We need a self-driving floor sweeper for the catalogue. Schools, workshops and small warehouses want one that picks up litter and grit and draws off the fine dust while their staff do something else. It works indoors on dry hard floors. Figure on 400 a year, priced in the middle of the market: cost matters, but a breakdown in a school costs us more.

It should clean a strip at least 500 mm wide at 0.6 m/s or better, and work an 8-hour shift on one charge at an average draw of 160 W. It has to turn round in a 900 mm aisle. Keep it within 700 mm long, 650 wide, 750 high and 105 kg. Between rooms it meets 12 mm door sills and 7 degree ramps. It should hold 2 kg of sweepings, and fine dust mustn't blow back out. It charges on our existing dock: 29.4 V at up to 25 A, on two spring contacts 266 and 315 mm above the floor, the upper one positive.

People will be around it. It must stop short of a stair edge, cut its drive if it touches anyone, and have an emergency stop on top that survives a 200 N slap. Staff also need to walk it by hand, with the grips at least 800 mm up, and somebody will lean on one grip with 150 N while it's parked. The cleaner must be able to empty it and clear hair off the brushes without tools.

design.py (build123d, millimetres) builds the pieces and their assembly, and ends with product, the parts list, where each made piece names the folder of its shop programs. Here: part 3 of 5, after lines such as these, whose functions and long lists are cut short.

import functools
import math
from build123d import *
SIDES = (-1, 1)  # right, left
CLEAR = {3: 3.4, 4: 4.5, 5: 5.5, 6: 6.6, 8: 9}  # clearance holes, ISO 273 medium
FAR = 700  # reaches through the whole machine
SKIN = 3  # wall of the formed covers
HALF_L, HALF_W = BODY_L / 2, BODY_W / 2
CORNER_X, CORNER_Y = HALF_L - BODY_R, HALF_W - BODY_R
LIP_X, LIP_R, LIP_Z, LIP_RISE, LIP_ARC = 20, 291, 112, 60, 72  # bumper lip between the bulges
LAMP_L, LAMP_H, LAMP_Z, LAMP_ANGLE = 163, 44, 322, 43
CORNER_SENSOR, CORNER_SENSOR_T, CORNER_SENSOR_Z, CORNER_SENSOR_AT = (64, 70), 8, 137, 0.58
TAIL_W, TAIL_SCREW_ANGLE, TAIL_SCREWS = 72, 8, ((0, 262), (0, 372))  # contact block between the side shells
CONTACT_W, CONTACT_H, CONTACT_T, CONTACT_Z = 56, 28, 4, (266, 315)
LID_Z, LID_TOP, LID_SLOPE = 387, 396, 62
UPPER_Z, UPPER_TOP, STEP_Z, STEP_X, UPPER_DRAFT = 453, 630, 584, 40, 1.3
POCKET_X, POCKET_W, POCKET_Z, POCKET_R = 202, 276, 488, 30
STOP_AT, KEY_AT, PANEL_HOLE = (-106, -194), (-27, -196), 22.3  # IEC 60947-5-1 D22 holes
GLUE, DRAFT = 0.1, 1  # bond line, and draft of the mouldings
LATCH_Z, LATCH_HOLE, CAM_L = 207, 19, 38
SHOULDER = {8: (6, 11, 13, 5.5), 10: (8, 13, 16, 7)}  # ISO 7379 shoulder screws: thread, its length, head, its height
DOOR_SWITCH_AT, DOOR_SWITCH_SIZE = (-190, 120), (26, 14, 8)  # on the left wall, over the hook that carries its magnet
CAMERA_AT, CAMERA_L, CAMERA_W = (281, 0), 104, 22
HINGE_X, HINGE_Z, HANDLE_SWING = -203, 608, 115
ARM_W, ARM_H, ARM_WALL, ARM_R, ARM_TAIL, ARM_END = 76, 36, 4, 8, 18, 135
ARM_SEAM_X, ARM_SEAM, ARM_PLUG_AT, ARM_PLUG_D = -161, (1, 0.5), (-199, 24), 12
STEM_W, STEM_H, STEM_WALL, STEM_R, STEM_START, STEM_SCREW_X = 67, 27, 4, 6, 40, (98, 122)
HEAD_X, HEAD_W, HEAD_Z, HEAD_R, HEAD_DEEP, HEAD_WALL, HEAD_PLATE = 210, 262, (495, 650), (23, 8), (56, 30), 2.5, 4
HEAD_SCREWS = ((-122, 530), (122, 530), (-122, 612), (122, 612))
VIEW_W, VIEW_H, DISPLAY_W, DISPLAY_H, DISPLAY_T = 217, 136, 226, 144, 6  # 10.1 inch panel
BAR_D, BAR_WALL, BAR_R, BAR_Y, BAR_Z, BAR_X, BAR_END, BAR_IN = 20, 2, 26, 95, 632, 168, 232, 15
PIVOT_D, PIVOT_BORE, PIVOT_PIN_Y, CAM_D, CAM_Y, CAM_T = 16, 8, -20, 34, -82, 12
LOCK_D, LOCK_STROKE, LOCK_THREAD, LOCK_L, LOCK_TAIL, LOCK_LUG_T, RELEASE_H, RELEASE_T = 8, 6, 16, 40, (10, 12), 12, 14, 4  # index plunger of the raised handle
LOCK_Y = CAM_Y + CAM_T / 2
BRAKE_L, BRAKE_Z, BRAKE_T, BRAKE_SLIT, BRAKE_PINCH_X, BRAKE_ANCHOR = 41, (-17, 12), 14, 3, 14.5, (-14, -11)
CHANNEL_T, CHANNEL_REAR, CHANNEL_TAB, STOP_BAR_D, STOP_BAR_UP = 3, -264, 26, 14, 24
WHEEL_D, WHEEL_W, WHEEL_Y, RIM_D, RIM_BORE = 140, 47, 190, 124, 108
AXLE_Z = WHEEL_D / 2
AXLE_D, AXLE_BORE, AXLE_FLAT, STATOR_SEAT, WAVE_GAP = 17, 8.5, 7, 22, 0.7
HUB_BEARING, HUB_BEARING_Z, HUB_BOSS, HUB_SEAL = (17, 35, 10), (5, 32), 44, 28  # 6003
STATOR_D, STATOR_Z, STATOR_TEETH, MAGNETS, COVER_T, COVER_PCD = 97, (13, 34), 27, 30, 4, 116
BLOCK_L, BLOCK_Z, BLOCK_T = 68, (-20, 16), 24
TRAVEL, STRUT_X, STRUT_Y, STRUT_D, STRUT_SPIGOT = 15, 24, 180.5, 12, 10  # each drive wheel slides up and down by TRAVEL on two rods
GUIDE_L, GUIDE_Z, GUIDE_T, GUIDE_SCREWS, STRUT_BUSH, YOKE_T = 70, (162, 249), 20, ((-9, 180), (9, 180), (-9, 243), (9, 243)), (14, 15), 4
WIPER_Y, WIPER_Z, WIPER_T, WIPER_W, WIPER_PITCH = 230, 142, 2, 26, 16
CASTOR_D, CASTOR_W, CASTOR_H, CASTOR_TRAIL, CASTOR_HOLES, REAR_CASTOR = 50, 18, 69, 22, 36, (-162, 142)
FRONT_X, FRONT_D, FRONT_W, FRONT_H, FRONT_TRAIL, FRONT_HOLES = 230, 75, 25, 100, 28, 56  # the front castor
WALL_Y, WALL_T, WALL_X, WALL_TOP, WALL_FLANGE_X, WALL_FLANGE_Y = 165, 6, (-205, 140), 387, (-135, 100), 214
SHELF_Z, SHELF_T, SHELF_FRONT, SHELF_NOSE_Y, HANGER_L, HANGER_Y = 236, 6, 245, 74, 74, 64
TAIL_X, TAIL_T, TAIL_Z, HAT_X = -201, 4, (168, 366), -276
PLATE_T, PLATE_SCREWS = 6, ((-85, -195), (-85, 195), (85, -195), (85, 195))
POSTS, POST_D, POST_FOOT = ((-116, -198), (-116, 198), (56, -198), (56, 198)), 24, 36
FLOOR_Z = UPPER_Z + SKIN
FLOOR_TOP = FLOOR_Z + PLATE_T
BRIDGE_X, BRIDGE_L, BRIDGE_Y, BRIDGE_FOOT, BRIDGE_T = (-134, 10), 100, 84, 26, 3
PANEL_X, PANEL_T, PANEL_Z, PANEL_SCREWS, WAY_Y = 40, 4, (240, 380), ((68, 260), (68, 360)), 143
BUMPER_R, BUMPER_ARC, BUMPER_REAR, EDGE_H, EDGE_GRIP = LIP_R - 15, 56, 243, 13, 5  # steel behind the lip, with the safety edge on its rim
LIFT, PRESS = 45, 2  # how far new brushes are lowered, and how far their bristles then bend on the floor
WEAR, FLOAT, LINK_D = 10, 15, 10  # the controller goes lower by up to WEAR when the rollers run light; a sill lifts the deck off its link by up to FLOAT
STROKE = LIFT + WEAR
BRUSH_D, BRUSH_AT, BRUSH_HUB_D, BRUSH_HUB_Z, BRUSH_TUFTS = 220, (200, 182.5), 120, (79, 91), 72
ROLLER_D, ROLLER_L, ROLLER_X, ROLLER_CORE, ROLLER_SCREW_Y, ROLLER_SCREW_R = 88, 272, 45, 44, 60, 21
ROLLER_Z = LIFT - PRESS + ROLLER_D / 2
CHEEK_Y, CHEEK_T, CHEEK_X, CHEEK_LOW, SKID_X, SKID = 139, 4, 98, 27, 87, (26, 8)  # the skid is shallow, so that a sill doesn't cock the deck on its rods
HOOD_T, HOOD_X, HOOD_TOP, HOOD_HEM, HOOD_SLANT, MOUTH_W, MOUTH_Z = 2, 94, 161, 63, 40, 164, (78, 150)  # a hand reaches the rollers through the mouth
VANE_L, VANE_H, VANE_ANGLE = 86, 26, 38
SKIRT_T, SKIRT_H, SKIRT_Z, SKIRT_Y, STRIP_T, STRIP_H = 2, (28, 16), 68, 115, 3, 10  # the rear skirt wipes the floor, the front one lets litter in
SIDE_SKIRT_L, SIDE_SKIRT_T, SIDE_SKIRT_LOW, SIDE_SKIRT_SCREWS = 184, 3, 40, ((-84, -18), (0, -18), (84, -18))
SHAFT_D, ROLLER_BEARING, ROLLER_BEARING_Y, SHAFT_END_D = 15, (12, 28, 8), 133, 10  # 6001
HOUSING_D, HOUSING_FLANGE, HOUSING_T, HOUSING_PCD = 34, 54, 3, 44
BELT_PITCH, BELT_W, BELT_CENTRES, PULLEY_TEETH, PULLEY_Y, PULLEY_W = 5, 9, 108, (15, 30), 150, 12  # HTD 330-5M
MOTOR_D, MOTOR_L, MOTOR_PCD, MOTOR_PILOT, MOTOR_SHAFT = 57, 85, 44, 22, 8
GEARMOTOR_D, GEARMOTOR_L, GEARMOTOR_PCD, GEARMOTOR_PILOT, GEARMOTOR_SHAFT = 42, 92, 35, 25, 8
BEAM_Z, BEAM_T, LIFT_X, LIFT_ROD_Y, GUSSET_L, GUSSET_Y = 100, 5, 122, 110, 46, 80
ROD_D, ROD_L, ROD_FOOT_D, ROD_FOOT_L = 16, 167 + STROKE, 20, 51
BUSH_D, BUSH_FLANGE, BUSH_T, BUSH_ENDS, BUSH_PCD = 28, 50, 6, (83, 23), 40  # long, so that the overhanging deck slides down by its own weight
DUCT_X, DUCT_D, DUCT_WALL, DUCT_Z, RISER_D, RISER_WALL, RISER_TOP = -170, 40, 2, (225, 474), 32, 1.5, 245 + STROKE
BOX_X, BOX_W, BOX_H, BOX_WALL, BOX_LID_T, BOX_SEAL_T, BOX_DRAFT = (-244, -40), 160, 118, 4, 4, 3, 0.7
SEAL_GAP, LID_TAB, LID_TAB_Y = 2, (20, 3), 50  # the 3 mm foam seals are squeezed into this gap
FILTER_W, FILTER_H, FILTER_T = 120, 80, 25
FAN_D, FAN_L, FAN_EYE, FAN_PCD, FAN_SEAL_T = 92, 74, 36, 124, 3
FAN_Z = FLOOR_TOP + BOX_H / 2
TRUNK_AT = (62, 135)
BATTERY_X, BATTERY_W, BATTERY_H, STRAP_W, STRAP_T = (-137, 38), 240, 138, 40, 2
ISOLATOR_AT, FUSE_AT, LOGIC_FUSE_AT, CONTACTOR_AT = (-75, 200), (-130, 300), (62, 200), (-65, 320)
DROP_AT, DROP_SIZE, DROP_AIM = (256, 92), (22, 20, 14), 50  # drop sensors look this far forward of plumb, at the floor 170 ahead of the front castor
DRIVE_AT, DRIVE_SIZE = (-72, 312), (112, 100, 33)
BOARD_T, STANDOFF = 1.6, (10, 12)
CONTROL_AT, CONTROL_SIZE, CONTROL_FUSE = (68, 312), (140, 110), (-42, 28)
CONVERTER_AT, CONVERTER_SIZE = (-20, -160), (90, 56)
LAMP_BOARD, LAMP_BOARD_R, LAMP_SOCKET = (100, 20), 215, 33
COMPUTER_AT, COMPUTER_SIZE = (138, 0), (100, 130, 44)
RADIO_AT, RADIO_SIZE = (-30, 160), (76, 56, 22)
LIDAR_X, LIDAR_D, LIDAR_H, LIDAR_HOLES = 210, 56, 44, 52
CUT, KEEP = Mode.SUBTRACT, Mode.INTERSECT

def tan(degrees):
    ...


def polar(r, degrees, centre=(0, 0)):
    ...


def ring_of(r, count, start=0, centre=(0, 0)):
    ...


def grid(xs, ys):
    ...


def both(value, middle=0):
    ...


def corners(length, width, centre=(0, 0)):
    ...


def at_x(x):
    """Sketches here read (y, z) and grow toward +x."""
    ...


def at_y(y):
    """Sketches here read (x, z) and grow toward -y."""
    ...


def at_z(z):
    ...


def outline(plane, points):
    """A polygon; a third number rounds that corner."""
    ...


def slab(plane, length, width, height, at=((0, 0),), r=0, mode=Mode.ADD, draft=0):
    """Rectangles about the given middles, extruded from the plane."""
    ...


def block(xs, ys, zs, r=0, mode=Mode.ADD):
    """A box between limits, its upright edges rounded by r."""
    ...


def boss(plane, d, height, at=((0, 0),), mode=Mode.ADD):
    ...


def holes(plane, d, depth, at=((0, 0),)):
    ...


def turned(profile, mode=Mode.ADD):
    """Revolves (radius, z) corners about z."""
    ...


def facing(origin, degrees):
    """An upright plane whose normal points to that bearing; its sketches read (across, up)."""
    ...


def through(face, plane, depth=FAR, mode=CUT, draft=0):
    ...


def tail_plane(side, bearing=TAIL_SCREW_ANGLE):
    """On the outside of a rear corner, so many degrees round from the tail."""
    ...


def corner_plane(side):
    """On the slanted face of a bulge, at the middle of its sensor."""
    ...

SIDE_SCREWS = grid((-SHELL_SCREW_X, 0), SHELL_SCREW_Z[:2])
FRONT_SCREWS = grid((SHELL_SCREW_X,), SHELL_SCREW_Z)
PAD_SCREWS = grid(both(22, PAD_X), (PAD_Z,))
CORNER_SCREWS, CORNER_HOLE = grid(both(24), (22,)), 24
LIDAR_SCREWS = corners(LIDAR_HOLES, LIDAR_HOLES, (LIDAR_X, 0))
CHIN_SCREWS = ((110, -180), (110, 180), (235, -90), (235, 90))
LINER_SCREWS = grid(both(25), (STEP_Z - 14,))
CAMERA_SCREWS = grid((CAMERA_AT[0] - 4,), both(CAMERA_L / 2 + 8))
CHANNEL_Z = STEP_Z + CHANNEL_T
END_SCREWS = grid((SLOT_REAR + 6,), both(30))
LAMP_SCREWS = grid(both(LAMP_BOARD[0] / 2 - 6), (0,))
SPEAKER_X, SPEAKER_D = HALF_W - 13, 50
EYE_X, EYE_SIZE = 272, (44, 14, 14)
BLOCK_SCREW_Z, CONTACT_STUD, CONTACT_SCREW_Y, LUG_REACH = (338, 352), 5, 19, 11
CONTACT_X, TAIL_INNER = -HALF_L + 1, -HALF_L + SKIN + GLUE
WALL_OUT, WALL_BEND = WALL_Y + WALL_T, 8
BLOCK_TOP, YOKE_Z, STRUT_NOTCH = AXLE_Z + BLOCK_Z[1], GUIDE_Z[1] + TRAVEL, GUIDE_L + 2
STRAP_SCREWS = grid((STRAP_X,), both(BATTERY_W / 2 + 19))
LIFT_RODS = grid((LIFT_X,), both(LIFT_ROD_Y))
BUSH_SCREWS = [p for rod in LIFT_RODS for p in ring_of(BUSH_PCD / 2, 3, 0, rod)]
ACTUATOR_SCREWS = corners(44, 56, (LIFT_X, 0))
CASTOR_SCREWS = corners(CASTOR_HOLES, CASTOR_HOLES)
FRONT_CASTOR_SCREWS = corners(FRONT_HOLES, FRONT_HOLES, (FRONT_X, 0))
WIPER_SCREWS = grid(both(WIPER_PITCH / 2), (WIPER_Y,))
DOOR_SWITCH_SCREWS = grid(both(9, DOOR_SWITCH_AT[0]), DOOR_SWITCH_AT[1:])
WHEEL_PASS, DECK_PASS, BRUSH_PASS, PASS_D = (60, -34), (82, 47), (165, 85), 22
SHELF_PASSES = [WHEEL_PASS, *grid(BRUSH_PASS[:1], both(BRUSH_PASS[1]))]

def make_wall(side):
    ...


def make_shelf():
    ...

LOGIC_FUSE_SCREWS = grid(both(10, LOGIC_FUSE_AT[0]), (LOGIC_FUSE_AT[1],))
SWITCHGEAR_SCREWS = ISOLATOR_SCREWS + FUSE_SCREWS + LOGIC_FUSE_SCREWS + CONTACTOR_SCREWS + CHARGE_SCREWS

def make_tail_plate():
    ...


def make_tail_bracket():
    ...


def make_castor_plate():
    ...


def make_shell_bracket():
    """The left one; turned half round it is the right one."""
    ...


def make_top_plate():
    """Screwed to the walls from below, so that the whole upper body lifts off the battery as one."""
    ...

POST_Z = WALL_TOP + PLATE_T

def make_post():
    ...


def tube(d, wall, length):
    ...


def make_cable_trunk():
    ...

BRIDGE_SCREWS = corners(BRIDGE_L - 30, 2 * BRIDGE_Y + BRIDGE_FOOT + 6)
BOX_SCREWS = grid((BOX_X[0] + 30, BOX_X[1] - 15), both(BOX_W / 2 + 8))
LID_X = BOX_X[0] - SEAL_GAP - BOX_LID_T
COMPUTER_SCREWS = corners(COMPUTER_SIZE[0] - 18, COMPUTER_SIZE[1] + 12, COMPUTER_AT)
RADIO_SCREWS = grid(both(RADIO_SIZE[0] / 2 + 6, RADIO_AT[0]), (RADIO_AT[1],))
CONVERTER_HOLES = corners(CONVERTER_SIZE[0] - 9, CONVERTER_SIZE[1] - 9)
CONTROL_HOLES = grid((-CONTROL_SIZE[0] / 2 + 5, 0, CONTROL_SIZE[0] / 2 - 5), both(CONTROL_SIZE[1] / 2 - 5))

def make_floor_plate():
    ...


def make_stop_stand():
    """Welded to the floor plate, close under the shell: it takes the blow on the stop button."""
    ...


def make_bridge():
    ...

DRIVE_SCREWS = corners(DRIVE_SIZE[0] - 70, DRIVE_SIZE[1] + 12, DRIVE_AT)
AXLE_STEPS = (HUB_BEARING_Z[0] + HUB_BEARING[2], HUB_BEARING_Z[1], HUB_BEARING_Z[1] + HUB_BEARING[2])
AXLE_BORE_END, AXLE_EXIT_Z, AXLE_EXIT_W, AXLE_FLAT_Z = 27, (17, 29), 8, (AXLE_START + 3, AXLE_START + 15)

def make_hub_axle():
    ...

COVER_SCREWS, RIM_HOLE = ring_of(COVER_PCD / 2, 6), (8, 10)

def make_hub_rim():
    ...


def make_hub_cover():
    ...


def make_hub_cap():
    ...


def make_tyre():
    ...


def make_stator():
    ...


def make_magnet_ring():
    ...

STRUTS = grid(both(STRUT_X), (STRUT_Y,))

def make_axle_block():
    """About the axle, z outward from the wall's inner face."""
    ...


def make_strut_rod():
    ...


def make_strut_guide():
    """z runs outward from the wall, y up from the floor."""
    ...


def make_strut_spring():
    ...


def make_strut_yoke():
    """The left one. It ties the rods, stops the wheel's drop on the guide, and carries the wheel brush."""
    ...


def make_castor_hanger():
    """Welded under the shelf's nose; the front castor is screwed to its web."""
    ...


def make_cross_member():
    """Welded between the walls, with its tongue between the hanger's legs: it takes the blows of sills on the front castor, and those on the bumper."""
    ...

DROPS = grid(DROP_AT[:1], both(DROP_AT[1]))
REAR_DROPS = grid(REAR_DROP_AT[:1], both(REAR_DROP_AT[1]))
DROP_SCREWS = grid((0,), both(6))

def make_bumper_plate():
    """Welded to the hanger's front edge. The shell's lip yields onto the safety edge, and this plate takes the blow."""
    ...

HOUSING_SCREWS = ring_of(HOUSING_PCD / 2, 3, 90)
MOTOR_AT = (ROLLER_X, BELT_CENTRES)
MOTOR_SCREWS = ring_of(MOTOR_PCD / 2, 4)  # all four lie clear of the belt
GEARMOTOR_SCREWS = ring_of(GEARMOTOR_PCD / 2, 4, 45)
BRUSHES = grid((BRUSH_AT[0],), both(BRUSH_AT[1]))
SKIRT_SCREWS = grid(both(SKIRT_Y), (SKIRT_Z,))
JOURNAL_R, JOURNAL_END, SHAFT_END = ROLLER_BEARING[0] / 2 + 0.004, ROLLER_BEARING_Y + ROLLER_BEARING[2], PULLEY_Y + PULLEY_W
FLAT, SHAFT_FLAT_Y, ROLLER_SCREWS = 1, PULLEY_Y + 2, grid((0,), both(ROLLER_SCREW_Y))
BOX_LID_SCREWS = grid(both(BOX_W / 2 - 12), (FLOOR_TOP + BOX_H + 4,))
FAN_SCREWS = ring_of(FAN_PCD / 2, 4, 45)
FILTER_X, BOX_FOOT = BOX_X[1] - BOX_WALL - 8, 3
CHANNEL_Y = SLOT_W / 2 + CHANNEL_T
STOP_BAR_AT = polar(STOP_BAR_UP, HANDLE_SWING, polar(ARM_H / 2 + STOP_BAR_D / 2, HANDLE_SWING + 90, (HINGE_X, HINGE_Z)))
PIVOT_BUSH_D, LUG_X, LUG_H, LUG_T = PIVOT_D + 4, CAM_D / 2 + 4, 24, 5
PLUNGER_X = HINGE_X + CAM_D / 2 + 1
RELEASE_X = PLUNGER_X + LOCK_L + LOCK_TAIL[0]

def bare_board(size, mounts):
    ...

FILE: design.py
@functools.cache
def make_lamp_board():
    return bare_board(LAMP_BOARD, LAMP_SCREWS)


# ---------------------------------------------------------------- bought parts, to their catalogue sizes

HEADS = {"ISO4762": {3: (5.5, 3, 2.5), 4: (7, 4, 3), 5: (8.5, 5, 4), 6: (10, 6, 5), 8: (13, 8, 6)}, "ISO7380": {3: (5.7, 1.65, 2), 4: (7.6, 2.2, 2.5), 5: (9.5, 2.75, 3), 6: (10.5, 3.3, 4), 8: (14, 4.4, 5)}, "TAPPING": {2.9: (5.5, 2.4, 2), 3.5: (6.6, 2.9, 2.5)}}


@functools.cache
def make_screw(name):
    """A screw by its standard name; the origin is on the face that bears, the shank points to -z."""
    kind, size = name.split()[:2]
    d, length = map(float, size.lstrip("M").split("x"))
    shank = [(0, -length), (d * 0.38, -length), (d / 2, d * 0.12 - length)]
    with BuildPart() as screw:
        if kind == "ISO4026":
            top, key = 0, d / 2
            turned(shank + [(d / 2, 0), (0, 0)])
        elif kind == "ISO10642":
            top, key = 0, d * 0.6
            turned(shank + [(d / 2, -0.62 * d), (1.12 * d, 0), (0, 0)])
        elif kind == "DIN653":
            top, key = {4: 3.5, 5: 4}[d], 0
            turned(shank + [(d / 2, 0), (2 * d, 0), (2 * d, top), (0, top)])
        else:
            across, top, key = HEADS[kind][d]
            crown = [(across / 2, top * 0.9), (across * 0.45, top)] if kind == "ISO4762" else [(across / 2, top * 0.3), (across * 0.4, top * 0.7), (across * 0.25, top)]
            point = [(0, -length), (d * 0.1, -length), (d / 2, d * 0.8 - length)] if kind == "TAPPING" else shank
            turned(point + [(d / 2, 0), (across / 2, 0), *crown, (0, top)])
        if key:
            with BuildSketch(at_z(top)):
                RegularPolygon(key / 2, 6, major_radius=False)
            extrude(amount=-d * 0.35, mode=CUT)
    return screw.part


@functools.cache
def make_ring(bore, outside, height):
    """Washers, spacers, seals, inserts and standoffs."""
    return tube(outside, (outside - bore) / 2, height)


@functools.cache
def make_pin(d, length):
    """Magnets and plugs."""
    with BuildPart() as pin:
        boss(Plane.XY, d, length)
    return pin.part


@functools.cache
def make_dowel(d, length):
    """DIN 6325, hardened and ground, with a lead-in at each end."""
    with BuildPart() as dowel:
        boss(Plane.XY, d, length)
        chamfer(dowel.edges().filter_by(GeomType.CIRCLE), d / 10)
    return dowel.part


@functools.cache
def make_shoulder_screw(d, length):
    size, thread, head, high = SHOULDER[d]
    with BuildPart() as screw:
        turned([(0, -length - thread), (size / 2, -length - thread), (size / 2, -length), (d / 2, -length), (d / 2, 0), (head / 2, 0), (head / 2, high), (0, high)])
        with BuildSketch(at_z(high)):
            RegularPolygon(d / 4, 6, major_radius=False)
        extrude(amount=-0.6 * high, mode=CUT)
    return screw.part


@functools.cache
def make_ring_lug():
    """Crimp terminal with its barrel bent up."""
    with BuildPart() as lug:
        slab(Plane.XY, LUG_REACH + 9, 10, 1, [(LUG_REACH / 2 - 0.5, 0)], r=5)
        boss(at_z(1), 7, 12, [(LUG_REACH, 0)])
        holes(Plane.XY, CONTACT_STUD + 0.3, 1)
    return lug.part


@functools.cache
def make_blanking_plug():
    r = ARM_PLUG_D / 2
    with BuildPart() as plug:
        turned([(0, -ARM_WALL - 2), (r - 0.5, -ARM_WALL - 2), (r + 0.6, -ARM_WALL), (r, -ARM_WALL), (r, 0), (r + 1, 0), (r - 1, 1.5), (0, 2)])
    return plug.part


@functools.cache
def make_lead_sleeve():
    """Silicone sleeve on a wheel's lead, as it lies in the axle's slot."""
    length = AXLE_EXIT_Z[1] - AXLE_EXIT_Z[0]
    with BuildPart() as liner:
        for wall, mode in ((0.05, Mode.ADD), (0.45, CUT)):
            slab(at_x(AXLE_BORE / 2), AXLE_EXIT_W - 2 * wall, length - 2 * wall, (STATOR_SEAT - AXLE_BORE) / 2 - 0.5, [(0, sum(AXLE_EXIT_Z) / 2)], r=AXLE_EXIT_W, mode=mode)
    return liner.part


@functools.cache
def make_grommet(bore, hole, plate):
    """Push-in type: a barb under the plate, a flange on it."""
    r = hole / 2
    with BuildPart() as grommet:
        turned([(bore / 2, -2), (r - 0.5, -2), (r + 0.8, 0), (r, 0), (r, plate), (r + 2, plate), (r + 2, plate + 2), (bore / 2, plate + 2)])
    return grommet.part


@functools.cache
def make_nut(bore, flats, height):
    with BuildPart() as nut:
        with BuildSketch():
            RegularPolygon(flats / 2, 6, major_radius=False)
            Circle(bore / 2, mode=CUT)
        extrude(amount=height)
    return nut.part


def bearing_ring(sizes, outer):
    bore, outside, width = sizes
    race = bore + 0.32 * (outside - bore)
    return make_ring(race + 0.6, outside, width) if outer else make_ring(bore, race, width)


@functools.cache
def make_castor_plate_unit():
    with BuildPart() as plate:
        slab(at_z(CASTOR_H - 2), CASTOR_HOLES + 9, CASTOR_HOLES + 9, 2, r=4)
        holes(at_z(CASTOR_H - 2), CLEAR[4], 2, CASTOR_SCREWS)
        boss(at_z(CASTOR_H - 7), 36, 5)
        boss(at_z(CASTOR_H - 15), 10, 8)  # king pin
        boss(at_z(CASTOR_H - 17), 16, 2)
    return plate.part


@functools.cache
def make_castor_fork():
    axle, top = (-CASTOR_TRAIL, CASTOR_D / 2), CASTOR_H - 7.1
    with BuildPart() as fork:
        boss(at_z(top - 7.8), 38, 7.8)
        for y in (CASTOR_W / 2 + 3, -CASTOR_W / 2 - 1):
            with BuildSketch(at_y(y)):
                with BuildLine():
                    Polyline(polar(12, 170, axle), (-26, top - 6), (-14, top - 2), (14, top - 2), (14, top - 14), polar(12, -40, axle))
                    ThreePointArc(polar(12, -40, axle), polar(12, -120, axle), polar(12, 170, axle))
                make_face()
            extrude(amount=2, dir=(0, -1, 0))
        boss(at_y(CASTOR_W / 2 + 3), 6, CASTOR_W + 6, [axle])
        for y in (CASTOR_W / 2 + 4.5, -CASTOR_W / 2 - 3):
            boss(at_y(y), 11, 1.5, [axle])
        holes(at_z(top - 8), 10.1, 9)
    return fork.part


@functools.cache
def make_castor_wheel(d, width, axle):
    half, bore = width / 2, axle / 2 + 0.05
    with BuildPart() as wheel:
        turned([(bore, -half - 0.8), (7, -half - 0.8), (7, -half), (d / 2, -half, 4), (d / 2, half, 4), (7, half), (7, half + 0.8), (bore, half + 0.8)])
    return wheel.part


@functools.cache
def make_front_castor_head():
    with BuildPart() as plate:
        slab(at_z(FRONT_H - 3), HANGER_L, HANGER_L, 3, r=6)
        holes(at_z(FRONT_H - 3), CLEAR[6], 3, corners(FRONT_HOLES, FRONT_HOLES))
        boss(at_z(FRONT_H - 9), 56, 6)
        boss(at_z(FRONT_H - 17), 12, 8)  # king pin
        boss(at_z(FRONT_H - 19.5), 18, 2.5)
    return plate.part


@functools.cache
def make_front_castor_fork():
    (x, z), top, half = (-FRONT_TRAIL, FRONT_D / 2), FRONT_H - 9.1, FRONT_W / 2
    with BuildPart() as fork:
        boss(at_z(top - 7.8), 58, 7.8)
        for y in (half + 4, -half - 1):
            through(outline(Plane.XY, [(-24, top - 2), (x - 14, z - 12, 10), (x + 8, z - 12, 10), (22, top - 16), (22, top - 2)]), at_y(y), 3, Mode.ADD)
        boss(at_y(half + 4), 8, FRONT_W + 8, [(x, z)])
        holes(at_z(top - 8), 12.1, 9)
    return fork.part


@functools.cache
def make_wheel_brush():
    """The left one, about the height of its underside."""
    y, row = WIPER_Y + 6 - WIPER_W / 2, WIPER_PITCH + 6
    tread = AXLE_Z + math.sqrt((WHEEL_D / 2) ** 2 - row**2)
    with BuildPart() as brush:
        block((-WIPER_PITCH / 2 - 6, row + 5), both(WIPER_W / 2, y), (0, WIPER_T), r=2)
        block((row, row + 3), both(WIPER_W / 2 - 1, y), (tread - WIPER_Z + 0.2, 0))
        with Locations(Plane.YX):
            with Locations(*[(v, u) for u, v in WIPER_SCREWS]):
                CounterSinkHole(CLEAR[3] / 2, 3.4, counter_sink_angle=90)
    return brush.part


def roller_core():
    """Each roller is two like halves on its shaft. With the bin out, a hand undoes their knurled screws through the mouth, and they drop out."""
    block((-ROLLER_D, 0.25), both(ROLLER_D), both(ROLLER_L), mode=CUT)
    holes(at_z(-ROLLER_L), SHAFT_D, 2 * ROLLER_L)
    for z in (ROLLER_BEARING_Y - 2, -ROLLER_L / 2):
        holes(at_z(z), HOUSING_D + 4, ROLLER_L / 2 - ROLLER_BEARING_Y + 2)  # laps over the housing and keeps hair out
    holes(at_x(0), CLEAR[5], ROLLER_D, ROLLER_SCREWS)
    holes(at_x(ROLLER_SCREW_R), 32, ROLLER_D, ROLLER_SCREWS)  # bare, for the fingers


@functools.cache
def make_stiff_half():
    with BuildPart() as roller:
        boss(at_z(-ROLLER_L / 2), ROLLER_CORE, ROLLER_L)
        for k in range(10):  # tufts in three rows that wind round the core
            with Locations((0, 0, (k - 4.5) * (ROLLER_L - 4) / 10)):
                with PolarLocations((ROLLER_D + ROLLER_CORE) / 4 - 0.6, 3, start_angle=8 * abs(k - 4.5) - 80, angular_range=180):
                    Box((ROLLER_D - ROLLER_CORE) / 2 + 1, 5, ROLLER_L / 10 - 2)
        roller_core()
    return roller.part


@functools.cache
def make_soft_half():
    with BuildPart() as roller:
        boss(at_z(-ROLLER_L / 2), ROLLER_D, ROLLER_L)
        fillet(roller.edges().filter_by(GeomType.CIRCLE), 4)
        roller_core()
    return roller.part


def pulley_r(teeth):
    return teeth * BELT_PITCH / math.tau - 0.57


@functools.cache
def make_pulley(teeth, bore):
    r = pulley_r(teeth)
    with BuildPart() as pulley:
        boss(Plane.XY, 2 * r, PULLEY_W)
        holes(at_z(1), 3.2, PULLEY_W - 2, ring_of(r - 0.6, teeth))
        for z in (0, PULLEY_W - 1):
            boss(at_z(z), 2 * r + 4, 1)
        holes(Plane.XY, bore, PULLEY_W)
        holes(at_x(0), 4, r + 1, [(0, PULLEY_W / 2)])
    return pulley.part


@functools.cache
def make_belt():
    small, large = map(pulley_r, PULLEY_TEETH)
    lean = math.degrees(math.asin((large - small) / BELT_CENTRES))
    with BuildPart() as belt:
        for grow, mode in ((1.7, Mode.ADD), (0.02, CUT)):
            low, high = ([polar(r + grow, a, (0, y)) for a in (lean, way, 180 - lean)] for r, y, way in ((large, 0, -90), (small, BELT_CENTRES, 90)))
            with BuildSketch():
                with BuildLine():
                    ThreePointArc(*low)
                    ThreePointArc(*high)
                    Line(low[0], high[0])
                    Line(low[2], high[2])
                make_face()
            extrude(amount=BELT_W, dir=(0, 0, 1), mode=mode)
    return belt.part


def motor_case(d, length, pilot, shaft, screws):
    """The face is at z = 0, the shaft leaves toward +z."""
    with BuildPart() as case:
        turned([(0, -length), (d / 2 - 2, -length), (d / 2 - 2, -length + 14), (d / 2, -length + 14), (d / 2, 0), (pilot / 2, 0), (pilot / 2, 2), (shaft / 2 + 0.05, 2), (shaft / 2 + 0.05, -20), (0, -20)])
        holes(at_z(-8), 4, 8, screws)
    return case.part


@functools.cache
def make_roller_motor():
    return motor_case(MOTOR_D, MOTOR_L, MOTOR_PILOT, MOTOR_SHAFT, MOTOR_SCREWS)


@functools.cache
def make_roller_motor_shaft():
    with BuildPart() as shaft:
        boss(at_z(-19.9), MOTOR_SHAFT, SHAFT_END - CHEEK_Y + 19.9)
        block((MOTOR_SHAFT / 2 - FLAT, MOTOR_SHAFT), both(MOTOR_SHAFT), (6, FAR), mode=CUT)
    return shaft.part


@functools.cache
def make_gearmotor():
    return motor_case(GEARMOTOR_D, GEARMOTOR_L, GEARMOTOR_PILOT, GEARMOTOR_SHAFT + 2, GEARMOTOR_SCREWS)


BRUSH_SEAT = [BEAM_Z - z for z in BRUSH_HUB_Z[::-1]]


@functools.cache
def make_gearmotor_shaft():
    with BuildPart() as shaft:
        boss(at_z(-19.9), GEARMOTOR_SHAFT + 2, BRUSH_SEAT[0] + 19.9)
        with BuildSketch(at_z(BRUSH_SEAT[0])):
            RegularPolygon(GEARMOTOR_SHAFT / 2, 6, major_radius=False)
        extrude(amount=BRUSH_SEAT[1] - BRUSH_SEAT[0] - 3)
        holes(at_z(BRUSH_SEAT[0] - 2), 4, FAR)
    return shaft.part


@functools.cache
def make_side_brush():
    (low, high), hub, tip = BRUSH_HUB_Z, BRUSH_HUB_D / 2, BRUSH_D / 2
    with BuildPart() as tuft:
        revolve(outline(Plane.XZ, [(hub - 8, low + 1), (tip - 7, LIFT - PRESS), (tip, LIFT - PRESS), (tip, LIFT - PRESS + 1), (hub - 4, low + 6)]), Axis.Z, 0.82 * 360 / BRUSH_TUFTS)
    with BuildPart() as brush:
        turned([(CLEAR[4] / 2, low), (hub - 2, low), (hub - 2, low + 5), (hub + 3, high), (CLEAR[4] / 2, high)])
        with PolarLocations(0, BRUSH_TUFTS):
            add(tuft.part)
        with BuildSketch(at_z(low + 3)):
            RegularPolygon(GEARMOTOR_SHAFT / 2 + 0.05, 6, major_radius=False)
        extrude(amount=high - low, mode=CUT)
    return brush.part


ACTUATOR_TUBE = 100


@functools.cache
def make_actuator():
    """Its flange lies on z = 0; the rod leaves downward."""
    with BuildPart() as case:
        slab(Plane.XY, 56, 68, 4, r=5)
        slab(at_z(4), 74, 40, 28, [(17, 0)], r=18)
        boss(at_z(32), 34, 62, [(35, 0)])
        boss(at_z(-ACTUATOR_TUBE), 26, ACTUATOR_TUBE)
        holes(at_z(-ACTUATOR_TUBE), 16.1, 10)
        holes(at_z(-ACTUATOR_TUBE + 10), 20.1, STROKE + 10)
        holes(Plane.XY, CLEAR[5], 4, [(x - LIFT_X, y) for x, y in ACTUATOR_SCREWS])
    return case.part


@functools.cache
def make_actuator_rod():
    nut = SHELF_Z - ACTUATOR_TUBE + 10 + STROKE - BEAM_Z - FLOAT
    with BuildPart() as rod:
        boss(Plane.XY, 16, nut)
        boss(at_z(nut), 20, 10)
        holes(Plane.XY, 8, 16)
    return rod.part


@functools.cache
def make_fan():
    """Its inlet face is at z = 0."""
    with BuildPart() as fan:
        turned([(FAN_EYE / 2, 0), (FAN_D / 2, 0), (FAN_D / 2, 36), (30, 36), (30, FAN_L), (0, FAN_L), (0, 40), (4.05, 40), (4.05, 22), (FAN_D / 2 - 2, 22), (FAN_D / 2 - 2, 2), (FAN_EYE / 2, 2)])
        with PolarLocations(FAN_PCD / 2 - 5, 4, start_angle=45):
            Box(24, 12, 3, align=(Align.CENTER, Align.CENTER, Align.MIN))
        boss(at_z(-SEAL_GAP), 8, SEAL_GAP, FAN_SCREWS)
        holes(at_z(-SEAL_GAP), CLEAR[4], SEAL_GAP + 3, FAN_SCREWS)
        holes(at_z(22), 9, 14, ring_of(38, 12))  # outlets
    return fan.part


@functools.cache
def make_impeller():
    with BuildPart() as wheel:
        boss(at_z(16), FAN_D - 16, 2)
        boss(at_z(16), 8, 23.9)
        with Locations((0, 0, 10)):
            with PolarLocations(25, 9):
                Box(22, 1.2, 13, rotation=(0, 0, 35))
    return wheel.part


@functools.cache
def make_filter():
    with BuildPart() as cartridge:
        slab(Plane.XY, FILTER_W, FILTER_H, FILTER_T)
        slab(Plane.XY, FILTER_W - 8, FILTER_H - 8, FILTER_T, mode=CUT)
        slab(at_z(2), 1.5, FILTER_H - 8, FILTER_T - 4, grid(range(-52, 53, 4), (0,)))  # pleats
    return cartridge.part

@functools.cache
def make_dust_bag():
    rear, length = BOX_X[0] + 3, FILTER_X - FILTER_T - BOX_X[0] - 5
    floor = FLOOR_TOP + 7
    with BuildPart() as bag:
        for inset, mode in ((0, Mode.ADD), (1, CUT)):
            slab(at_x(rear + inset), BOX_W - 16 - 2 * inset, BOX_H - 14 - 2 * inset, length - 2 * inset, [(0, floor + (BOX_H - 14) / 2)], r=16 - inset, mode=mode)
        slab(at_z(floor), 60, 60, 3, [(DUCT_X, 0)], r=6)  # collar
        holes(at_z(floor), DUCT_D - 1, 3, [(DUCT_X, 0)])
    return bag.part


SOCKET = 4


def cased(size, r=4, ears=(), studs=(), sockets=()):
    """An electric unit that stands on z = 0, with its screw ears, terminal studs and keyed sockets."""
    with BuildPart() as unit:
        slab(Plane.XY, *size, r=r)
        if ears:
            slab(Plane.XY, 14, 14, 2, ears, r=3)
            holes(Plane.XY, CLEAR[4], 2, ears)
        for plane in studs:
            boss(plane.offset(-1), 8, 7)
        for plane in sockets:
            slab(plane.offset(-1), 10, 9, SOCKET + 1, r=1)
    return unit.part


def about(spots, middle):
    return [(x - middle[0], y - middle[1]) for x, y in spots]


@functools.cache
def make_battery():
    studs = [Plane((-63, side * BATTERY_W / 2, z), z_dir=(0, side, 0)) for side in SIDES for z in (40, 110)]
    return cased((BATTERY_X[1] - BATTERY_X[0], BATTERY_W, BATTERY_H), 8, studs=studs)


DRIVE_SOCKETS = {"plus": (-98, 350), "minus": (-98, 274), "motor rail": (-42, 350), "bus": (-28, 274)}
COMPUTER_SOCKETS = {"screen": (118, 1), "lidar": (131, 1), "speaker": (144, 1), "radio": (157, 1), "supply": (125, -1)}
SOCKET_Z = 18


@functools.cache
def make_servo_drive():
    with BuildPart() as drive:
        front = [Plane((*p, DRIVE_SIZE[2])) for p in about(DRIVE_SOCKETS.values(), DRIVE_AT)]
        under = [Plane((y - DRIVE_AT[0], -DRIVE_SIZE[1] / 2, WHEEL_PASS[0] - PANEL_X - PANEL_T), x_dir=(1, 0, 0), z_dir=(0, -1, 0)) for y in both(5.5, WHEEL_PASS[1])]
        add(cased(DRIVE_SIZE, 2, about(DRIVE_SCREWS, DRIVE_AT), sockets=front + under))
        slab(at_z(DRIVE_SIZE[2] - 8), 4, DRIVE_SIZE[1] - 40, 8, grid(range(-48, 49, 8), (0,)), mode=CUT)  # fins
    return drive.part


@functools.cache
def make_computer():
    with BuildPart() as computer:
        sockets = [facing((x - COMPUTER_AT[0], side * COMPUTER_SIZE[1] / 2, SOCKET_Z), side * 90) for x, side in COMPUTER_SOCKETS.values()]
        add(cased(COMPUTER_SIZE, 4, about(COMPUTER_SCREWS, COMPUTER_AT), sockets=[*sockets, facing((COMPUTER_SIZE[0] / 2, 0, SOCKET_Z), 0)]))
        slab(at_z(COMPUTER_SIZE[2] - 10), 4, COMPUTER_SIZE[1], 10, grid(range(-40, 41, 8), (0,)), mode=CUT)  # fins
    return computer.part


@functools.cache
def make_radio():
    with BuildPart() as radio:
        add(cased(RADIO_SIZE, 4, about(RADIO_SCREWS, RADIO_AT), sockets=[facing((RADIO_SIZE[0] / 2, 14, 12), 0)]))
        boss(at_z(RADIO_SIZE[2]), 9, 60, grid(both(25), (15,)))  # aerials
    return radio.part


@functools.cache
def make_switchgear(size, screws, spindle=0):
    """Fuse holder, contactor or isolator, screwed to the tail plate from behind, with a stud at each end."""
    with BuildPart() as unit:
        add(cased(size, 3, studs=[Plane((0, way * size[1] / 2, size[2] / 2), z_dir=(0, way, 0)) for way in SIDES]))
        holes(Plane.XY, 4, 8, screws)
        if spindle:
            holes(Plane.XY, spindle, 12)
    return unit.part


KNOB_STEM = 8


@functools.cache
def make_isolator_knob():
    with BuildPart() as knob:
        boss(Plane.XY, KNOB_STEM, 10)
        boss(at_z(-TAIL_T - 4), 12, TAIL_T + 4)
        boss(at_z(-TAIL_T - 10), 38, 6)
        slab(at_z(-TAIL_T - 24), 9, 38, 14, r=3)
    return knob.part


@functools.cache
def make_lidar():
    with BuildPart() as lidar:
        slab(Plane.XY, LIDAR_HOLES + 10, LIDAR_HOLES + 10, 4, r=5)
        turned([(0, 4), (LIDAR_D / 2, 4), (LIDAR_D / 2, 20), (LIDAR_D / 2 - 3, 20), (LIDAR_D / 2 - 5, LIDAR_H, 3), (0, LIDAR_H)])
        holes(Plane.XY, CLEAR[4], 4, corners(LIDAR_HOLES, LIDAR_HOLES))
    return lidar.part


@functools.cache
def make_camera():
    """z = 0 is the underside of the pocket's floor."""
    with BuildPart() as camera:
        slab(at_z(-22), CAMERA_W, CAMERA_L, 22 + SKIN + 2, r=6)
        slab(at_z(-8.5), 10, 18, 2.5, [(x, y - math.copysign(4, y)) for x, y in about(CAMERA_SCREWS, CAMERA_AT)], r=2)
        holes(at_z(-8.5), 3.2, 2.5, about(CAMERA_SCREWS, CAMERA_AT))
        holes(at_z(SKIN + 1), 12, 1, grid((0,), (-32, 0, 32)))  # lenses
    return camera.part


@functools.cache
def make_corner_sensor():
    with BuildPart() as sensor:
        slab(Plane.XY, *CORNER_SENSOR, CORNER_SENSOR_T, r=10)
        chamfer(sensor.faces().sort_by(Axis.Z)[-1].edges(), 2.5)
        slab(at_z(CORNER_SENSOR_T - 0.6), CORNER_SENSOR[0] - 11, CORNER_SENSOR[1] - 11, 1, r=5, mode=CUT)  # window
        boss(at_z(-SKIN - 6), CORNER_HOLE - 1, SKIN + 6)
        holes(Plane.XY, 3, 6, CORNER_SCREWS)
    return sensor.part


@functools.cache
def make_display():
    with BuildPart() as display:
        slab(at_z(-DISPLAY_T), DISPLAY_W, DISPLAY_H, DISPLAY_T, r=4)
        slab(Plane.XY, VIEW_W - 1, VIEW_H - 1, HEAD_WALL - 0.5, r=2)  # touch glass
        slab(at_z(-DISPLAY_T - 10), 140, 90, 10, r=3)  # its own computer
    return display.part


@functools.cache
def make_stop_button():
    with BuildPart() as button:
        turned([(0, -44), (11, -44), (11, 0), (14, 0), (14, 11), (15, 11), (15, 21), (19.5, 22), (19.5, 27, 3), (0, 29)])
    return button.part


@functools.cache
def make_key_switch():
    with BuildPart() as switch:
        turned([(0, -44), (11, -44), (11, 0), (14.5, 0), (14.5, 11, 1.5), (10, 11), (10, 14), (0, 14)])
        slab(at_y(1.2), 22, 14, 2.4, [(0, 19)], r=4)  # the key
    return switch.part


@functools.cache
def make_latch_body():
    """z = 0 is the door's outer face."""
    with BuildPart() as latch:
        turned([(5.05, -SKIN - 4), (LATCH_HOLE / 2, -SKIN - 4), (LATCH_HOLE / 2, 0), (12, 0), (11, 2), (5.05, 2)])
    return latch.part


@functools.cache
def make_latch_knob():
    with BuildPart() as knob:
        boss(at_z(-SKIN - 4.1), 10, SKIN + 6.2)
        slab(at_z(-SKIN - 6.1), 6, 6, 2)
        extrude(outline(at_x(-7), [(-10, 2.1), (10, 2.1), (-6, 7, 1), (-10, 6, 1)]), amount=14, dir=(1, 0, 0))
    return knob.part


@functools.cache
def make_latch_cam():
    with BuildPart() as cam:
        slab(at_z(-SKIN - 6.1), 16, 24, 2, [(0, 4)], r=3)
        slab(at_z(-SKIN - 6.1), 16, CAM_L - 16, 3, [(0, CAM_L / 2 + 7)], r=3)
        slab(at_z(-SKIN - 6.1), 6, 6, 2, mode=CUT)
    return cam.part


@functools.cache
def make_plunger():
    """Its nose is at z = 0, and its pin leaves toward -z."""
    with BuildPart() as plunger:
        boss(Plane.XY, LOCK_THREAD, LOCK_L)
        holes(Plane.XY, LOCK_D + 0.05, LOCK_L)
        holes(at_z(8), LOCK_D + 3, LOCK_STROKE + 5)
    return plunger.part


@functools.cache
def make_plunger_pin():
    """Drawn pushed back, as it rides on the cam."""
    r, collar, shoulder = LOCK_D / 2, 8 + LOCK_STROKE, LOCK_L + LOCK_TAIL[0]
    with BuildPart() as pin:
        turned([(0, -1), (r - 0.5, -1), (r, -0.5), (r, collar), (r + 1.4, collar), (r + 1.4, collar + 4), (r, collar + 4), (r, shoulder), (2.5, shoulder), (2.5, shoulder + LOCK_TAIL[1]), (0, shoulder + LOCK_TAIL[1])])
    return pin.part


@functools.cache
def make_door_switch():
    """It stands on z = 0."""
    with BuildPart() as switch:
        slab(Plane.XY, *DOOR_SWITCH_SIZE, r=2)
        holes(Plane.XY, CLEAR[3], DOOR_SWITCH_SIZE[2], about(DOOR_SWITCH_SCREWS, DOOR_SWITCH_AT))
    return switch.part


@functools.cache
def make_drop_sensor():
    """It hangs under z = 0; its lenses are in the slanted face."""
    length, width, height = DROP_SIZE
    top = (length / 2, -3)
    foot = (length / 2 - (height - 3) / tan(DROP_AIM), -height)
    face = Plane(((top[0] + foot[0]) / 2, 0, (top[1] + foot[1]) / 2), x_dir=(0, 1, 0), z_dir=(polar(1, DROP_AIM - 90)[0], 0, polar(1, DROP_AIM - 90)[1]))
    with BuildPart() as sensor:
        through(outline(Plane.XY, [(-length / 2, 0), (-length / 2, -height), foot, top, (length / 2, 0)]), at_y(width / 2), width, Mode.ADD)
        holes(face.offset(-1), 6, 1, grid(both(4.5), (0,)))
        holes(at_z(-6), 3, 6, DROP_SCREWS)
    return sensor.part


@functools.cache
def make_safety_edge():
    """A rubber switching strip that grips the bumper plate's rim, half a millimetre behind the shell's lip."""
    inner, outer, slot, middle = BUMPER_R - EDGE_GRIP, LIP_R - SKIN - 0.5, SHELF_T / 2 + GLUE, FRONT_H + SHELF_T / 2
    half, arc = [(BUMPER_R + GLUE, slot), (inner, slot), (inner, EDGE_H / 2), (outer, EDGE_H / 2, 4)], BUMPER_ARC - 2
    section = Plane((LIP_X, 0, middle), x_dir=(*polar(1, -arc / 2), 0), z_dir=(*polar(1, -arc / 2 - 90), 0))
    with BuildPart() as strip:
        revolve(outline(section, half + [(p[0], -p[1], *p[2:]) for p in half[::-1]]), Axis((LIP_X, 0, 0), (0, 0, 1)), arc)
    return strip.part


@functools.cache
def make_eye():
    with BuildPart() as eye:
        slab(Plane.XY, *EYE_SIZE)
        holes(at_z(EYE_SIZE[2] - 1), 8, 1, grid(both(10), (0,)))
    return eye.part


@functools.cache
def make_speaker():
    with BuildPart() as speaker:
        turned([(0, -16), (11, -16), (11, -8), (SPEAKER_D / 2 - 3, 0), (SPEAKER_D / 2, 0), (SPEAKER_D / 2, 3), (SPEAKER_D / 2 - 4, 3), (0, -3)])
    return speaker.part


@functools.cache
def make_sunk(bore, outside, height):
    """Inserts and feet, which hang below z = 0."""
    with BuildPart() as piece:
        boss(at_z(-height), outside, height)
        if bore:
            holes(at_z(-height), bore, height)
    return piece.part


# ---------------------------------------------------------------- where the pieces go

HERE = Location()
HALF_TURN, FLIP = Rot(0, 0, 180), Rot(180, 0, 0)


def on(frame, spots, z=0):
    frame = frame.location if isinstance(frame, Plane) else frame
    return [frame * Pos(x, y, z) for x, y in spots]


def upright(origin, degrees):
    return facing(origin, degrees).location


def upward(z, spots):
    return on(HERE, spots, z)


def downward(z, spots):
    return [place * FLIP for place in upward(z, spots)]


def forward(x, spots):
    return [upright((x, y, z), 0) for y, z in spots]


def backward(x, spots):
    return [upright((x, y, z), 180) for y, z in spots]


def outward(y, spots, sides=SIDES):
    return [upright((x, side * y, z), side * 90) for side in sides for x, z in spots]


def on_struts(spots, z, turn=HERE):
    """Places that are given for the left strut, on both."""
    return [place * turn for side in STRUT_TURNS for place in on(side, spots, z)]


def radial(frame, r, z):
    """Looking out along the frame's x, as a set screw does."""
    return frame * Plane((r, 0, z), z_dir=(1, 0, 0)).location


WHEELS = [Plane((0, side * WHEEL_Y, AXLE_Z), x_dir=(0, 0, -1), z_dir=(0, side, 0)).location for side in SIDES]
AXLE_BLOCKS = outward(WALL_Y, [(0, AXLE_Z)])
GUIDES, STRUT_TURNS = outward(WALL_OUT, [(0, 0)]), (HALF_TURN, HERE)
CASTOR_SPOTS = grid((REAR_CASTOR[0],), both(REAR_CASTOR[1]))
CASTORS, FRONT_CASTOR = upward(0, CASTOR_SPOTS), Pos(FRONT_X, 0, 0)
CHEEKS = outward(CHEEK_Y, [(0, ROLLER_Z)])
ROLLERS = [cheek * Pos(ROLLER_X, 0, -CHEEK_Y) for cheek in CHEEKS]  # the front one is driven on the right, the rear one on the left
HALVES = [roller * turn for roller in ROLLERS for turn in (HERE, HALF_TURN)]
ROLLER_BEARINGS = [roller * Pos(0, 0, z) for roller in ROLLERS for z in (ROLLER_BEARING_Y, -JOURNAL_END)]
HOUSINGS = [place for cheek in CHEEKS for place in on(cheek, grid(both(ROLLER_X), (0,)))]
MOTORS = [cheek * Pos(MOTOR_AT) for cheek in CHEEKS]
GUSSETS = [upright((HOOD_X, y + CHEEK_T / 2, BEAM_Z), -90) for y in both(GUSSET_Y)]
GEARMOTORS = downward(BEAM_Z, BRUSHES)
SKIRTS = [upright((way * (HOOD_X - HOOD_T), 0, SKIRT_Z), 90 + way * 90) for way in SIDES]
VANES = [Pos(2 * HOOD_T + 1 - HOOD_X, side * (MOUTH_W / 2 + 1), HOOD_TOP - HOOD_T) * Rot(0, 0, side * VANE_ANGLE) * Rot(90, 0, 0) for side in SIDES]
STUDS = forward(CONTACT_X, grid((0,), CONTACT_Z))  # on the contacts' backs; the stack is nut, lug, spring washer, nut
NUT_H, SPRING_WASHER_H, STRUT_WASHER = 4.7, 1.4, (6.4, 17, 3)
SPACER_L = YOKE_Z - WIPER_Z - WIPER_T
BOX_LID = upright((LID_X, 0, FAN_Z), 0)
FAN = upright((BOX_X[1] + SEAL_GAP, 0, FAN_Z), 0)
HINGE = Pos(HINGE_X, 0, HINGE_Z)
PIVOT = HINGE * Rot(-90, 0, 0)
BRAKE = upright((HINGE_X, -CHANNEL_Y, HINGE_Z), -90)
PINCH = Pos(HINGE_X + BRAKE_PINCH_X, -CHANNEL_Y - BRAKE_T / 2, HINGE_Z + BRAKE_Z[1])
BARS = [Pos(HEAD_X, 0, BAR_Z) * turn * Pos(0, BAR_Y, 0) for turn in (FLIP, HERE)]
LAMPS = [Pos(-CORNER_X, side * CORNER_Y, LAMP_Z) * Rot(0, 0, side * (90 + LAMP_ANGLE)) for side in SIDES]
LAMP_BOARDS = [lamp * upright((LAMP_BOARD_R - BOARD_T, 0, 0), 0) for lamp in LAMPS]
LATCH = upright((-HALF_L, 0, LATCH_Z), 180)
CONTROL = upright((PANEL_X + STANDOFF[0], *CONTROL_AT), 0)
CONVERTER = Pos(*CONVERTER_AT, FLOOR_Z + STANDOFF[1])
ISOLATOR = upright((TAIL_X + TAIL_T, *ISOLATOR_AT), 0) * Rot(0, 0, 90)
LOGIC_FUSE, LOGIC_FUSE_HOLES = upright((TAIL_X + TAIL_T, *LOGIC_FUSE_AT), 0) * Rot(0, 0, 90), tuple(p[::-1] for p in about(LOGIC_FUSE_SCREWS, LOGIC_FUSE_AT))
ISOLATOR_SIZE, FUSE_SIZE, LOGIC_FUSE_SIZE, CONTACTOR_SIZE = (50, 50, 44), (26, 60, 30), (20, 40, 20), (48, 56, 44)
MODE_SENSOR_X = HINGE_X - CAM_D / 2 - 1  # it and the plunger are set by their threads and lock nuts
LOCK_LUG, SENSOR_LUG = (Plane((HINGE_X + way * LUG_X, LOCK_Y, HINGE_Z), x_dir=(0, 1, 0), z_dir=(way, 0, 0)).location for way in (1, -1))
PLUNGER, RELEASE = forward(PLUNGER_X, [(LOCK_Y, HINGE_Z)])[0], forward(RELEASE_X, [(LOCK_Y, HINGE_Z)])[0]
REST_X = BRIDGE_X[1] + BRIDGE_L / 2 - 12

# Screws on the wheels, struts, castors, brush deck and hinges go in with threadlocker; the knurled screws of the rollers and side brushes have a nylon patch instead
SCREWS = {
    "Switchgear screw": ("ISO7380 M4x10", backward(TAIL_X, SWITCHGEAR_SCREWS)),
    "Bush screw": ("ISO4762 M4x12", upward(SHELF_Z + BUSH_T, BUSH_SCREWS)),
    "Actuator screw": ("ISO4762 M5x10", upward(SHELF_Z + 4, ACTUATOR_SCREWS)),
    "Lift rod screw": ("ISO4762 M8x16", downward(BEAM_Z - BEAM_T, LIFT_RODS)),
    "Front castor screw": ("ISO7380 M6x10", downward(FRONT_H - 3, FRONT_CASTOR_SCREWS)),
    "Drop sensor screw": ("ISO7380 M3x10", [place for spot in upward(FRONT_H + SHELF_T, DROPS) + upward(CASTOR_H + WALL_T, REAR_DROPS) for place in on(spot, DROP_SCREWS)]),
    "Rod stop screw": ("ISO7380 M8x16", upward(BEAM_Z + ROD_L + 2, LIFT_RODS)),
    "Housing screw": ("ISO7380 M4x8", [place for housing in HOUSINGS for place in on(housing, HOUSING_SCREWS, CHEEK_T + HOUSING_T)]),
    "Motor screw": ("ISO7380 M4x10", [place for motor in MOTORS for place in on(motor, MOTOR_SCREWS, CHEEK_T)]),
    "Roller screw": ("DIN653 M5x20 flat knurled screw", [radial(half, ROLLER_SCREW_R, z) for half in HALVES for _, z in ROLLER_SCREWS]),
    "Roller set screw": ("ISO4026 M4x12", [radial(roller, SHAFT_END_D / 2 - FLAT + 12, PULLEY_Y + PULLEY_W / 2) for roller in ROLLERS]),
    "Motor set screw": ("ISO4026 M4x5", [radial(motor, MOTOR_SHAFT / 2 - FLAT + 5, PULLEY_Y + PULLEY_W / 2 - CHEEK_Y) for motor in MOTORS]),
    "Gearmotor screw": ("ISO7380 M4x12", [place for motor in GEARMOTORS for place in on(motor, GEARMOTOR_SCREWS, BEAM_T)]),
    "Brush screw": ("DIN653 M4x12 flat knurled screw", downward(BRUSH_HUB_Z[0], BRUSHES)),
    "Skirt screw": ("ISO7380 M4x8", backward(-HOOD_X, SKIRT_SCREWS) + forward(HOOD_X, SKIRT_SCREWS)),
    "Side skirt screw": ("ISO7380 M4x8", [place for cheek in CHEEKS for place in on(cheek, SIDE_SKIRT_SCREWS, CHEEK_T + SIDE_SKIRT_T + 0.5)]),
    "Guide screw": ("ISO4762 M6x20", [place * FLIP for guide in GUIDES for place in on(guide, GUIDE_SCREWS, -WALL_T)]),
    "Strut screw": ("ISO4762 M6x16", on_struts(STRUTS, AXLE_Z + BLOCK_Z[0] - STRUT_WASHER[2], FLIP)),
    "Yoke screw": ("ISO4762 M6x16", on_struts(STRUTS, YOKE_Z + YOKE_T)),
    "Axle set screw": ("ISO4026 M8x12", [radial(wheel, AXLE_FLAT + 12, STRUT_Y - WHEEL_Y) for wheel in WHEELS]),
    "Cover screw": ("ISO10642 M3x10", [place * FLIP for wheel in WHEELS for place in on(wheel, COVER_SCREWS)]),
    "Wheel brush screw": ("ISO10642 M3x8", on_struts(WIPER_SCREWS, WIPER_Z, FLIP)),
    "Spacer screw": ("ISO7380 M3x10", on_struts(WIPER_SCREWS, YOKE_Z + YOKE_T)),
    "Castor screw": ("ISO7380 M4x8", [place * FLIP for castor in CASTORS for place in on(castor, CASTOR_SCREWS, CASTOR_H - 2)]),
    "Strap screw": ("ISO4762 M5x8", upward(SHELF_Z + STRAP_T, STRAP_SCREWS)),
    "Drive screw": ("ISO7380 M4x6", forward(PANEL_X + PANEL_T + 2, DRIVE_SCREWS)),
    "Board screw": ("ISO7380 M3x6", on(CONTROL, CONTROL_HOLES, BOARD_T) + on(CONVERTER, CONVERTER_HOLES, BOARD_T)),
    "Panel screw": ("ISO4762 M4x10", outward(WALL_OUT, PANEL_SCREWS)),
    "Plate screw": ("ISO4762 M5x12", downward(WALL_TOP - WALL_T - 1, PLATE_SCREWS)),
    "Lidar screw": ("ISO4762 M4x12", upward(LID_TOP + 4, LIDAR_SCREWS)),
    "Post bolt": ("ISO4762 M6x80", upward(FLOOR_TOP, POSTS)),
    "Chin screw": ("ISO7380 M4x8", downward(UPPER_Z, CHIN_SCREWS)),
    "Unit screw": ("ISO7380 M4x6", upward(FLOOR_TOP + 2, COMPUTER_SCREWS + RADIO_SCREWS)),
    "Fan screw": ("TAPPING 3.5x13", on(FAN, FAN_SCREWS, 3)),
    "Box screw": ("ISO7380 M4x8", upward(FLOOR_TOP + BOX_FOOT, BOX_SCREWS)),
    "Thumb screw": ("DIN653 M4x12 flat knurled screw", backward(LID_X, BOX_LID_SCREWS)),
    "Bridge screw": ("ISO7380 M5x8", [place for x in BRIDGE_X for place in on(Pos(x, 0, FLOOR_TOP), BRIDGE_SCREWS, BRIDGE_T)]),
    "Stop bar screw": ("ISO4762 M6x12", outward(CHANNEL_Y, [STOP_BAR_AT])),
    "Brake screw": ("ISO4762 M5x12", [BRAKE * Pos(*BRAKE_ANCHOR, -CHANNEL_T) * FLIP]),
    "Pinch screw": ("ISO7380 M5x25", [PINCH * Pos(0, 0, SPRING_WASHER_H)]),
    "Camera screw": ("TAPPING 2.9x9.5", downward(POCKET_Z - 8.5, CAMERA_SCREWS)),
    "Upper shell screw": ("ISO7380 M3x6", forward(POCKET_X + SKIN, LINER_SCREWS) + upward(CHANNEL_Z + SKIN, END_SCREWS)),
    "Head screw": ("TAPPING 3.5x13", backward(HEAD_X, HEAD_SCREWS)),
    "Stem screw": ("ISO7380 M4x8", outward(ARM_W / 2, grid(STEM_SCREW_X, (HINGE_Z,)), (1,))),
    "Contact screw": ("ISO4762 M4x6", forward(TAIL_INNER, grid(both(CONTACT_SCREW_Y), CONTACT_Z))),
    "Contact stud": ("ISO10642 M5x20", backward(CONTACT_X - CONTACT_T, grid((0,), CONTACT_Z))),
    "Contact block screw": ("ISO7380 M4x16", backward(-HALF_L, grid((0,), BLOCK_SCREW_Z))),
    "Pad screw": ("TAPPING 2.9x9.5", [place * FLIP for place in outward(HALF_W - SKIN, PAD_SCREWS)]),
    "Lamp screw": ("TAPPING 2.9x9.5", [place * FLIP for board in LAMP_BOARDS for place in on(board, LAMP_SCREWS)]),
    "Sensor screw": ("ISO7380 M3x8", [place * FLIP for side in SIDES for place in on(corner_plane(side), CORNER_SCREWS, -SKIN)]),
    "Side screw": ("ISO7380 M4x8", outward(HALF_W, SIDE_SCREWS + FRONT_SCREWS)),
    "Tail screw": ("TAPPING 2.9x9.5", [place for side in SIDES for place in on(tail_plane(side), TAIL_SCREWS)]),
    "Door switch screw": ("ISO7380 M3x12", [place * FLIP for place in outward(WALL_Y - DOOR_SWITCH_SIZE[2], DOOR_SWITCH_SCREWS, (1,))]),
}


def screws(name):
    size, places = SCREWS[name]
    return [place * make_screw(size) for place in places]


if __name__ == "__main__":
    assembly = Compound(children=[
        HERE * make_shelf(),  # Shelf-1
        *[place * make_grommet(PASS_D - 4, PASS_D, SHELF_T) for place in upward(SHELF_Z - SHELF_T, SHELF_PASSES) + downward(POST_Z, [(LIDAR_X, 0)])],  # Frame grommet
        HERE * make_wall(-1),  # Right wall-1
        HERE * make_wall(1),  # Left wall-1
        HERE * make_tail_plate(),  # Tail plate-1
        HERE * make_tail_bracket(),  # Tail bracket-1
        *[Pos(0, 0, CASTOR_H + WALL_T / 2) * turn * make_castor_plate() for turn in (FLIP, HERE)],  # Castor plate
        *[turn * make_shell_bracket() for turn in (HALF_TURN, HERE)],  # Shell bracket
        HERE * make_top_plate(),  # Top plate-1
        *[place * make_ring(5.3, 10, 1) for place in downward(WALL_TOP - WALL_T, PLATE_SCREWS)],  # Plate washer
        *[place * make_post() for place in upward(POST_Z, POSTS)],  # Post
        Pos(*TRUNK_AT, POST_Z) * make_cable_trunk(),  # Cable trunk-1
        HERE * make_floor_plate(),  # Floor plate-1
        *[Pos(x, 0, FLOOR_TOP) * make_bridge() for x in BRIDGE_X],  # Bridge
        Pos(*STOP_AT, FLOOR_TOP) * make_stop_stand(),  # Stop stand-1
        *[place * make_axle_block() for place in AXLE_BLOCKS],  # Axle block
        *[place * make_strut_guide() for place in GUIDES],  # Strut guide
        *[place * make_ring(STRUT_D + 0.03, *STRUT_BUSH) for z in (GUIDE_Z[0], GUIDE_Z[1] - STRUT_BUSH[1]) for place in on_struts(STRUTS, z)],  # Strut bush
        *[place * make_strut_rod() for place in on_struts(STRUTS, BLOCK_TOP)],  # Strut rod
        *[place * make_strut_spring() for place in on_struts(STRUTS, BLOCK_TOP)],  # Strut spring
        *[place * make_ring(*STRUT_WASHER) for place in on_struts(STRUTS, AXLE_Z + BLOCK_Z[0], FLIP)],  # Strut washer
        *[place * make_strut_yoke() for place in on_struts([(0, 0)], YOKE_Z)],  # Strut yoke
        *[place * make_hub_axle() for place in WHEELS],  # Hub axle
        *[place * make_lead_sleeve() for place in WHEELS],  # Lead sleeve
        *[place * make_stator() for place in WHEELS],  # Stator
        *[place * Pos(0, 0, STATOR_Z[0] - BOARD_T) * make_ring(48, 62, BOARD_T) for place in WHEELS],  # Encoder head
        *[place * Pos(0, 0, COVER_T + 2.5) * make_ring(HUB_BOSS + GLUE, 54, 3) for place in WHEELS],  # Encoder ring
        *[place * Pos(0, 0, z) * bearing_ring(HUB_BEARING, False) for place in WHEELS for z in HUB_BEARING_Z],  # Hub bearing inner
        *[place * Pos(0, 0, z) * bearing_ring(HUB_BEARING, True) for place in WHEELS for z in HUB_BEARING_Z],  # Hub bearing outer
        *[place * Pos(0, 0, AXLE_STEPS[0]) * make_ring(AXLE_D + 0.2, STATOR_SEAT - 0.6, WAVE_GAP) for place in WHEELS],  # Wave washer
        *[place * Pos(0, 0, 0.5) * make_ring(AXLE_D, HUB_SEAL, 4) for place in WHEELS],  # Hub seal
        *[place * make_hub_cover() for place in WHEELS],  # Hub cover
        *[place * make_hub_rim() for place in WHEELS],  # Hub rim
        *[place * make_magnet_ring() for place in WHEELS],  # Magnet ring
        *[place * make_hub_cap() for place in WHEELS],  # Hub cap
        *[place * make_tyre() for place in WHEELS],  # Tyre
        *[place * make_wheel_brush() for place in on_struts([(0, 0)], WIPER_Z)],  # Wheel brush
        *[place * make_ring(3, 5, SPACER_L) for place in on_struts(WIPER_SCREWS, WIPER_Z + WIPER_T)],  # Brush spacer
        *[place * make_castor_plate_unit() for place in CASTORS],  # Castor head
        *[place * make_castor_fork() for place in CASTORS],  # Castor fork
        *[place * Pos(-CASTOR_TRAIL, 0, CASTOR_D / 2) * Rot(90, 0, 0) * make_castor_wheel(CASTOR_D, CASTOR_W, 6) for place in CASTORS],  # Castor wheel
        HERE * make_castor_hanger(),  # Castor hanger-1
        HERE * make_cross_member(),  # Cross member-1
        FRONT_CASTOR * make_front_castor_head(),  # Front castor head-1
        FRONT_CASTOR * make_front_castor_fork(),  # Front castor fork-1
        FRONT_CASTOR * Pos(-FRONT_TRAIL, 0, FRONT_D / 2) * Rot(90, 0, 0) * make_castor_wheel(FRONT_D, FRONT_W, 8),  # Front castor wheel-1
        HERE * make_bumper_plate(),  # Bumper plate-1
        HERE * make_safety_edge(),  # Safety edge-1
        *[place * make_drop_sensor() for place in upward(FRONT_H, DROPS) + [spot * HALF_TURN for spot in upward(CASTOR_H, REAR_DROPS)]],  # Drop sensor
